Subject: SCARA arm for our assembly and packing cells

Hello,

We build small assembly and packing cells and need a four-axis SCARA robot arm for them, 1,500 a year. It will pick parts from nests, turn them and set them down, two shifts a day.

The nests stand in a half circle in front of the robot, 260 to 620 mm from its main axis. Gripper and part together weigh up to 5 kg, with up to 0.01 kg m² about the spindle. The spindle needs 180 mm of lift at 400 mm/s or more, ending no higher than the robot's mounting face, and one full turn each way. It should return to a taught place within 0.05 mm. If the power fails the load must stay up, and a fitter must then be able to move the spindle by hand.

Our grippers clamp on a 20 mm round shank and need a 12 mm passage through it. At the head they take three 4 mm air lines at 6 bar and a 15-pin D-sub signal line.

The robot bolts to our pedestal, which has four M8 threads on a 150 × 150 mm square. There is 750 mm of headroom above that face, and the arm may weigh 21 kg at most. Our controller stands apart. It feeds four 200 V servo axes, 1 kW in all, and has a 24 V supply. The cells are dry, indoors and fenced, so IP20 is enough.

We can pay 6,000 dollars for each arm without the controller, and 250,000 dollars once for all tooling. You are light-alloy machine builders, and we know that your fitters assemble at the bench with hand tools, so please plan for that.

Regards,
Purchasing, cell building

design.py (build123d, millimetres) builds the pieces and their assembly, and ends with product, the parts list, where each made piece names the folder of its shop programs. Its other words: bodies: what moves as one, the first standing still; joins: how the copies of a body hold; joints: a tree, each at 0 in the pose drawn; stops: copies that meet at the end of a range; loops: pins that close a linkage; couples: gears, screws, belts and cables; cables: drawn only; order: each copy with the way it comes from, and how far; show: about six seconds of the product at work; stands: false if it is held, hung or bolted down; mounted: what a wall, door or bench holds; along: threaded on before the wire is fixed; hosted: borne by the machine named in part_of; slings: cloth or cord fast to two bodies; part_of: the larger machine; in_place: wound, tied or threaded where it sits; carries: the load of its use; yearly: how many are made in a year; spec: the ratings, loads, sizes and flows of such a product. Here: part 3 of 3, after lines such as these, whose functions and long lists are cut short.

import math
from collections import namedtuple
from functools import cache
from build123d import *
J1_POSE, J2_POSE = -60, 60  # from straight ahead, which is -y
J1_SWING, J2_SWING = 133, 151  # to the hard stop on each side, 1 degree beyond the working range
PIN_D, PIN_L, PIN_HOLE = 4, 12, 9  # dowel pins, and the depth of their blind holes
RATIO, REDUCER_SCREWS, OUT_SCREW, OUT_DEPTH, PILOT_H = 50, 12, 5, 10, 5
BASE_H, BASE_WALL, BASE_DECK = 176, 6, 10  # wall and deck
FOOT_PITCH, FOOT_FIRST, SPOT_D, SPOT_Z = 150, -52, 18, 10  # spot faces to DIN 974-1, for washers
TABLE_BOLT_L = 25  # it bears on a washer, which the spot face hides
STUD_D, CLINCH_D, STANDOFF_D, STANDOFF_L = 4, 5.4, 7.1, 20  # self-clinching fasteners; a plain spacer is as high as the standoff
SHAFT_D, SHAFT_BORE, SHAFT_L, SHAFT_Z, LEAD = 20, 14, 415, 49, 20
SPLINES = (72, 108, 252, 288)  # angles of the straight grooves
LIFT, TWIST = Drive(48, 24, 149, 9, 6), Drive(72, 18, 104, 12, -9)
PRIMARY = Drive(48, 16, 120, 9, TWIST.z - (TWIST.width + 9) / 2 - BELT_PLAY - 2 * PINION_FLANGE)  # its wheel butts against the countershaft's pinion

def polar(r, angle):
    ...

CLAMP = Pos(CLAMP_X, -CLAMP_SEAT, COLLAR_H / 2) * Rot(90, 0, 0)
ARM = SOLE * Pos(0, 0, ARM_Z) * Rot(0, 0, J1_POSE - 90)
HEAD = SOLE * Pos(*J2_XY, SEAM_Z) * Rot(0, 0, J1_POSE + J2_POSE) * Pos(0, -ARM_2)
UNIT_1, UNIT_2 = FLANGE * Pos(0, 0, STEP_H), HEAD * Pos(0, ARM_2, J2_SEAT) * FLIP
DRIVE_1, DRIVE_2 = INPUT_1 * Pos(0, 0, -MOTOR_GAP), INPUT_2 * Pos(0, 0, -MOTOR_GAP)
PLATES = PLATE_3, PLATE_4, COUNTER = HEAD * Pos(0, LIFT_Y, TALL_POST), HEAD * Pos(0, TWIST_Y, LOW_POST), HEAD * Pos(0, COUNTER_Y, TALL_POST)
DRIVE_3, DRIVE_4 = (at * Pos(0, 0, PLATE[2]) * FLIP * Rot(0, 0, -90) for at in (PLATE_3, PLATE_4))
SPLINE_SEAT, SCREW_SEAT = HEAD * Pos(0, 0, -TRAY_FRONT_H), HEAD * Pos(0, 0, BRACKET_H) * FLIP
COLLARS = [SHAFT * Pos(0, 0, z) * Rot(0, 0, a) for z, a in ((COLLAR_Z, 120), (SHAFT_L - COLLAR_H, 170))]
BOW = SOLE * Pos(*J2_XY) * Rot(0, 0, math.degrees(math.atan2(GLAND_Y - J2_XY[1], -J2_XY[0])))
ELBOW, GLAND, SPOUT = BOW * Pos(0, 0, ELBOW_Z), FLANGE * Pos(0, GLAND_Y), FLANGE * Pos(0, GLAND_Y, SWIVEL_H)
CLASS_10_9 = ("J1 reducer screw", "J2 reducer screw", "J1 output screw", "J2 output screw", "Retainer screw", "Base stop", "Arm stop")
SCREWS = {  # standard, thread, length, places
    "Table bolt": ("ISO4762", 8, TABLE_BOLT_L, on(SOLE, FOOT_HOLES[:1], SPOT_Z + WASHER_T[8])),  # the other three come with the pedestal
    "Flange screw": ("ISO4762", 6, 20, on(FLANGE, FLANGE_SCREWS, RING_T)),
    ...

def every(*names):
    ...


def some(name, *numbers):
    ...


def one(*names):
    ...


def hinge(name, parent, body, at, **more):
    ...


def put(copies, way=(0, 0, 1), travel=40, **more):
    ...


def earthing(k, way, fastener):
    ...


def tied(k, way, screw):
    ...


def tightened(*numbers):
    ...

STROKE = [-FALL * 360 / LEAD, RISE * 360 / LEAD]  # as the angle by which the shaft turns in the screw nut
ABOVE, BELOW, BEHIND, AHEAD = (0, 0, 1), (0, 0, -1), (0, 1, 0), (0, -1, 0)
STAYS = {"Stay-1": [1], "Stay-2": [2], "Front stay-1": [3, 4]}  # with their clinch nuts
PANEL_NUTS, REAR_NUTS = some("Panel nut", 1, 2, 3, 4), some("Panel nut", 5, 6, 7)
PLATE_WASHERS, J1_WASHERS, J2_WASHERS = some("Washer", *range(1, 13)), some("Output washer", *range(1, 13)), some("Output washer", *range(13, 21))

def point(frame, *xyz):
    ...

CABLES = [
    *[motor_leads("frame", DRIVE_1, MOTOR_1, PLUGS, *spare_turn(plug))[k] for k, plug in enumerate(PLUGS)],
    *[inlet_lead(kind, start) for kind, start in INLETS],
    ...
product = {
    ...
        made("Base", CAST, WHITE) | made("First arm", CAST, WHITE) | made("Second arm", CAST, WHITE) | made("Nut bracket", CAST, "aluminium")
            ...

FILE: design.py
        | {name: {"bought": what} for name, what in (
            ("Clinch nut", "CLINCH M4"), ("Earth stud", "STUD M4x10"), ("Standoff", f"STANDOFF M5x{STANDOFF_L}"), ("Earth nut", "ISO10511 M4"),
            ("Bearing inner ring", "BEARING 608"), ("Bearing outer ring", "BEARING 608"), ("Dowel", f"ISO2338 {PIN_D}x{PIN_L}"),
            ("Washer", "ISO7089 M4"), ("Earth washer", "ISO7089 M4"), ("Tie washer", "ISO7089 M5"), ("Output washer", "ISO7089 M5"), ("Table washer", "ISO7089 M8"))}
        | {name: {"bought": f"{standard} M{d}x{length}" + (" 10.9" if name in CLASS_10_9 else ""), "finish": "nickel"} for name, (standard, d, length, _) in SCREWS.items()}
        | {"Table bolt": {"bought": f"ISO4762 M8x{TABLE_BOLT_L}", "finish": "nickel", "hosted": True}}),  # it goes into the cell's pedestal

    "bodies": {
        "frame": one("Base"),
        "J1 rotor": one("J1 motor shaft", "J1 reducer input", "Retainer", "Retainer screw"),
        "first arm": one("First arm", "Arm cap", "J1 reducer output", "J2 reducer output") + every("J1 output screw", "J2 output screw", "Cap screw", "Arm stop")
        + some("Stop sleeve", 3) + some("Dowel", 1, 2) + J1_WASHERS + J2_WASHERS,
        "second arm": one("Second arm", "Cover", "Nut cover", "Port panel", "Front stay", "Riser", "Riser nut", "End bush", "Swivel", "Nut bracket", "J2 reducer housing", "J2 motor",
                          "J3 motor", "J4 motor", "J3 belt", "J4 belt", "J4 motor belt", "Bearing housing", "Circlip", "Spline nut ring", "Screw nut ring", "Brake button",
                          "Signal socket", "Earth stud", "Earth nut", "Earth screw", "Spacer", "Cable tie", "Tie washer", "Spacer screw")
        + [copy for name in ("Stay", "Bearing outer ring", "Jack post", "Socket nut") for copy in some(name, 1, 2)]
        + [copy for name in ("Earth washer", "Ring terminal", "Terminal sleeve") for copy in some(name, 1, 3)] + some("Air union", 1, 2, 3) + some("Motor plate", 1, 2, 3)
        + some("Clinch nut", 1, 2, 3, 4) + some("Dowel", 3, 4) + PANEL_NUTS + PLATE_WASHERS
        + every("J2 reducer screw", "J2 motor screw", "J3 motor screw", "J4 motor screw", "Housing screw", "Plate screw", "Spline ring screw", "Screw ring screw", "Bracket screw",
                "Stay screw", "Cover screw", "Nut cover screw", "Port panel screw"),
        "J2 rotor": one("J2 motor shaft", "J2 reducer input") + some("Retainer", 2) + some("Retainer screw", 2),
        "J3 rotor": one("J3 motor shaft", "J3 motor pulley") + some("Set screw", 1, 2),
        "J4 rotor": one("J4 motor shaft", "J4 motor pulley") + some("Set screw", 3, 4),
        "countershaft": one("Countershaft", "Countershaft wheel", "Countershaft pinion") + some("Bearing inner ring", 1, 2) + some("Set screw", 5, 6, 7, 8),
        "screw nut": one("Screw nut", "J3 pulley", "J3 belt flange") + every("J3 pulley screw"),
        "spline nut": one("Spline nut", "J4 pulley", "J4 belt flange") + every("J4 pulley screw"),
        "shaft": one("Shaft") + some("Collar", 1, 2) + some("Buffer", 1, 2) + every("Collar screw"),
        "elbow": one("Elbow") + some("Gland nut", 2),
        "spout": one("Spout", "Gland nut", "Conduit"),
    },
    "joins": [
        *[[copy, "Shaft-1", "clamp"] for copy in some("Collar", 1, 2)], *[[copy, "Shaft-1", "press"] for copy in some("Buffer", 1, 2)],
        *[[*one(f"{j} belt flange", f"{j} pulley"), "stake"] for j in ("J3", "J4")], ["End bush-1", "Riser-1", "press"],
        *[[f"Bearing {ring} ring-{k}", seat, "press"] for ring, seat in (("inner", "Countershaft-1"), ("outer", "Bearing housing-1")) for k in (1, 2)],
        *[[f"Dowel-{k + 1}", arm, "press"] for k, arm in enumerate(one("First arm", "First arm", "Second arm", "Second arm"))],
        # These are clinched: the sheet flows into a knurl and a groove
        *[[f"Clinch nut-{k + 1}", sheet, "press"] for k, sheet in enumerate(some("Stay", 1, 2) + one("Front stay", "Front stay"))],
        ["Earth stud-1", "Port panel-1", "press"], ["Earth stud-2", "Rear panel-1", "press"], ["Standoff-1", "Rear panel-1", "press"],
        ["Conduit-1", "Gland nut-1", "clamp"],  # the nut on the elbow clamps its other end alike
    ],
    "joints": [  # weight has no pull on J1 and J2; it would wind the shaft down through either nut, so J3 and J4 both have a brake
        hinge("J1", "frame", "first arm", ARM, range=[-J1_SWING - J1_POSE, J1_SWING - J1_POSE]),
        hinge("J2", "first arm", "second arm", UNIT_2, range=[-J2_SWING - J2_POSE, J2_SWING - J2_POSE]),
        {"name": "J3", "type": "screw", "on": "screw nut", "moves": "shaft", "at": list(HEAD.position), "axis": [0, 0, 1], "pitch": LEAD, "range": STROKE},
        hinge("J4", "second arm", "spline nut", HEAD),  # it has no stop: the controller limits it to 360 degrees each way
        hinge("lift nut", "second arm", "screw nut", HEAD),
        hinge("J1 motor", "frame", "J1 rotor", DRIVE_1),
        hinge("J2 motor", "second arm", "J2 rotor", DRIVE_2),
        hinge("J3 motor", "second arm", "J3 rotor", DRIVE_3, holds_by=one("J3 motor", "J3 motor shaft")),
        hinge("J4 motor", "second arm", "J4 rotor", DRIVE_4, holds_by=one("J4 motor", "J4 motor shaft")),
        hinge("countershaft", "second arm", "countershaft", COUNTER),
        hinge("swivel", "second arm", "elbow", ELBOW, slack=True),
        hinge("gland", "frame", "spout", SPOUT, slack=True),  # the conduit turns this and the elbow as the arms swing
    ],
    "stops": [
        {"joint": "J1", "at": J1_SWING - J1_POSE, "between": one("Arm stop", "Base stop")},
        {"joint": "J1", "at": -J1_SWING - J1_POSE, "between": ["Arm stop-1", "Base stop-2"]},
        *[{"joint": "J2", "at": s * J2_SWING - J2_POSE, "between": one("Second arm", "First arm")} for s in (1, -1)],
        {"joint": "J3", "at": STROKE[1], "between": one("Buffer", "Spline nut")},
        {"joint": "J3", "at": STROKE[0], "between": ["Buffer-2", "Screw nut-1"]},
    ],
    "couples": [  # the reducers' teeth mesh inside the bought units
        {"follows": "J1", "drive": "J1 motor", "ratio": -1 / RATIO, "between": one("J1 reducer output", "J1 reducer input")},
        {"follows": "J2", "drive": "J2 motor", "ratio": 1 / RATIO, "between": one("J2 reducer output", "J2 reducer input")},
        {"follows": "lift nut", "drive": "J3 motor", "ratio": LIFT.small / LIFT.big, "between": one("J3 pulley", "J3 motor pulley"), "belt": "J3 belt-1"},
        {"follows": "countershaft", "drive": "J4 motor", "ratio": PRIMARY.small / PRIMARY.big, "between": one("Countershaft wheel", "J4 motor pulley"), "belt": "J4 motor belt-1"},
        {"follows": "J4", "drive": "countershaft", "ratio": TWIST.small / TWIST.big, "between": one("J4 pulley", "Countershaft pinion"), "belt": "J4 belt-1"},
    ],
    # The spline's balls run in the shaft's straight grooves, so it rises by one lead for each turn that the spline nut makes against the screw nut
    "loops": [{"between": ["shaft", "spline nut"], "type": "slot", "at": list(point(SPLINE_SEAT, *polar(SHAFT_D / 2, SPLINES[0]), 0)), "along": [0, 0, 1], "axis": [*polar(1, SPLINES[0]), 0]}],
    "slings": [["Conduit-1", "spout", "elbow"]],  # a springy tube that stands in a bow between its ends
    "cables": CABLES,
    "order": [
        put(one("Base")), put(some("Stop sleeve", 1, 2)), put(every("Base stop")),
        *[{"put": copies, "path": [[0, 0, 30], [0, 70, 0]]} for copies in (["Earth washer-4"], ["Ring terminal-4", "Terminal sleeve-4"])],
        put(some("Earth screw", 2), ABOVE, BASE_H), put(one("Gland", "Spout")),
        {"group": "J1 drive", "steps": [
            put(one("J1 flange")), put(one("J1 reducer housing", "J1 reducer output", "J1 reducer input"), ABOVE, 70), put(every("J1 reducer screw")),
            put(one("J1 motor", "J1 motor shaft"), BELOW), put(every("J1 motor screw"), BELOW, 120), put(one("Retainer"), ABOVE, 50), put(one("Retainer screw"), ABOVE, 60)]},
        put(["@J1 drive"], ABOVE, 160), put(every("Flange screw")),
        {"group": "second arm", "steps": [
            put(one("Second arm")), put(some("Dowel", 3, 4)), put(one("J2 reducer housing", "J2 reducer output", "J2 reducer input"), BELOW, 60), put(every("J2 reducer screw"), BELOW),
            put(one("J2 motor", "J2 motor shaft")), put(every("J2 motor screw"), ABOVE, 100), put(some("Retainer", 2), BELOW, 50), put(some("Retainer screw", 2), BELOW, 60),
            *[{"group": f"{j} pulley", "steps": [put(one(f"{j} belt flange")), put(one(f"{j} pulley"))]} for j in ("J3", "J4")],
            put(one("Spline nut ring", "Spline nut"), BELOW), put(every("Spline ring screw"), BELOW), put(["@J4 pulley"]), put(every("J4 pulley screw")),
            *[{"group": f"{j} drive", "steps": [
                put(one(f"{j} motor", f"{j} motor shaft")), put(some("Motor plate", k), BELOW), put(every(f"{j} motor screw"), ABOVE, 110),
                put(one(f"{j} motor pulley"), BELOW), *tightened(2 * k - 1, 2 * k)]} for j, k in (("J3", 1), ("J4", 2))],
            {"group": "spindle", "steps": [put(one("Countershaft")), *[put(some("Bearing inner ring", k) + some("Bearing outer ring", k), way, 60) for k, way in ((1, BELOW), (2, ABOVE))]]},
            {"group": "countershaft", "steps": [
                put(one("Bearing housing")), put(["@spindle"], ABOVE, 80), put(one("Circlip")), put(some("Motor plate", 3), BELOW, 60), put(every("Housing screw")),
                put(one("Countershaft pinion"), BELOW), put(one("Countershaft wheel"), BELOW), *tightened(5, 6, 7, 8)]},
            {"group": "lift nut", "steps": [
                put(one("Nut bracket")), put(one("Screw nut ring", "Screw nut")), put(every("Screw ring screw")), put(["@J3 pulley"], BELOW), put(every("J3 pulley screw"), BELOW)]},
            put(["@J4 drive"]), put(["@countershaft"], ABOVE, 60), put(["@J3 drive"]), put(["@lift nut"]),
            *[{"put": one(name), "in_place": "threaded"} for name in ("J4 motor belt", "J4 belt", "J3 belt")],  # the endless belts lie slack in the tray before plates and bracket bridge them
            put(every("Bracket screw"), ABOVE, 60), put(one("Shaft"), BELOW, 260),  # top first: the screw nut turns as it takes up the ball track
            put(PLATE_WASHERS), put(every("Plate screw")), *earthing(3, ABOVE, "Earth screw-1"), put(one("Spacer")), *tied(1, ABOVE, "Spacer screw"),
            *[{"group": stay, "steps": [put([stay]), put(some("Clinch nut", *nuts), BELOW, 5)]} for stay, nuts in STAYS.items()],
            *[put([f"@{stay}"], ABOVE, 130) for stay in STAYS], put(every("Stay screw"))]},
        {"group": "first arm", "steps": [put(one("First arm")), put(some("Dowel", 1, 2)), put(some("Stop sleeve", 3), BELOW), put(every("Arm stop"), BELOW)]},
        put(["@first arm"]), put(J1_WASHERS), put(every("J1 output screw")), put(one("Arm cap")), put(every("Cap screw")),
        put(["@second arm"]), put(J2_WASHERS, BELOW, 60), put(every("J2 output screw"), BELOW, 60),
        {"group": "ports", "steps": [
            put(one("Port panel")), put(one("Earth stud")), *earthing(1, BELOW, "Earth nut-1"), put(one("Riser", "Brake button", "Signal socket") + some("Air union", 1, 2, 3)),
            put(one("Riser nut") + PANEL_NUTS, BELOW), put(one("End bush"), BELOW), put(some("Jack post", 1, 2)), put(some("Socket nut", 1, 2), BELOW)]},
        put(["@ports"], ABOVE, 60), put(every("Port panel screw")),  # the head is wired while it stands open
        put(one("Cover"), ABOVE, 190), put(every("Cover screw"), ABOVE, 130), put(one("Nut cover"), BELOW, 220), put(every("Nut cover screw"), BELOW), put(one("Swivel", "Elbow")),
        put(one("Gland nut")), put(some("Gland nut", 2), Plane(BOW).x_dir), {"put": one("Conduit"), "in_place": "threaded"},
        {"group": "back", "steps": [
            put(one("Rear panel")), put(some("Earth stud", 2) + one("Standoff"), BEHIND), *earthing(2, AHEAD, "Earth nut-2"),
            put(one("Power receptacle", "Encoder receptacle") + some("Air union", 4, 5, 6) + some("Signal socket", 2), BEHIND),
            put(some("Jack post", 3, 4), BEHIND), put(one("Power receptacle nut", "Encoder receptacle nut") + REAR_NUTS + some("Socket nut", 3, 4), AHEAD), *tied(2, AHEAD, "Tie screw")]},
        put(["@back"], BEHIND, 60), put(every("Rear panel screw"), BEHIND), put(some("Earth washer", 5), BEHIND), put(some("Earth screw", 3), BEHIND),
        put(one("Buffer"), BELOW, 50), put(one("Collar"), BELOW, 50), put(some("Buffer", 2)), put(some("Collar", 2)),
        *[put(some("Collar screw", k + 1), Plane(at * CLAMP).z_dir, 25) for k, at in enumerate(COLLARS)], put(one("Table washer")), put(every("Table bolt")),
    ],
    "show": [
        {"move": {"J3 motor": 1440}, "seconds": 0.8},
        {"move": {"J3 motor": -4320}, "seconds": 1},
        {"move": {"J1 motor": -RATIO * 50, "J2 motor": -RATIO * 110, "swivel": 100, "gland": 40}, "seconds": 2},
        {"move": {"J3 motor": 1800, "J4 motor": 2160}, "seconds": 1},
        {"move": {"J1 motor": 0, "J2 motor": 0, "J3 motor": 0, "J4 motor": 0, "swivel": 0, "gland": 0}, "seconds": 1.7},
    ],
    "carries": [{"on": one("Shaft"), "newtons": 60}],
    "spec": {
        "size": [None, None, 550], "grams": 18000, "volts": 200, "watts": 900, "ip": 20, "mates": [["Base-1", f"holes {FOOT_PITCH}"]],
        "work": [{"drive": "J3 motor", "by": "motor", "out": "J3", "travel": 360 * LIFT.small / LIFT.big, "newtons": 60 * LEAD / (2 * math.pi), "rated": 480},  # the full payload, as a torque on the ball screw
                 {"drive": "J4 motor", "by": "motor", "out": "J4", "travel": 360 * PRIMARY.small / PRIMARY.big * TWIST.small / TWIST.big, "newtons": 3000, "rated": 480}],
        "loads": [{"joint": "J1", "newton_metres": 39}, {"joint": "J2", "newton_metres": 25}],
    },
    "stands": False,
    "mounted": one("Base"),  # on a pedestal: the shaft's end comes below the sole at the foot of its stroke
    "part_of": "robot cell",  # whose guards keep hands from the arms and the shaft
}
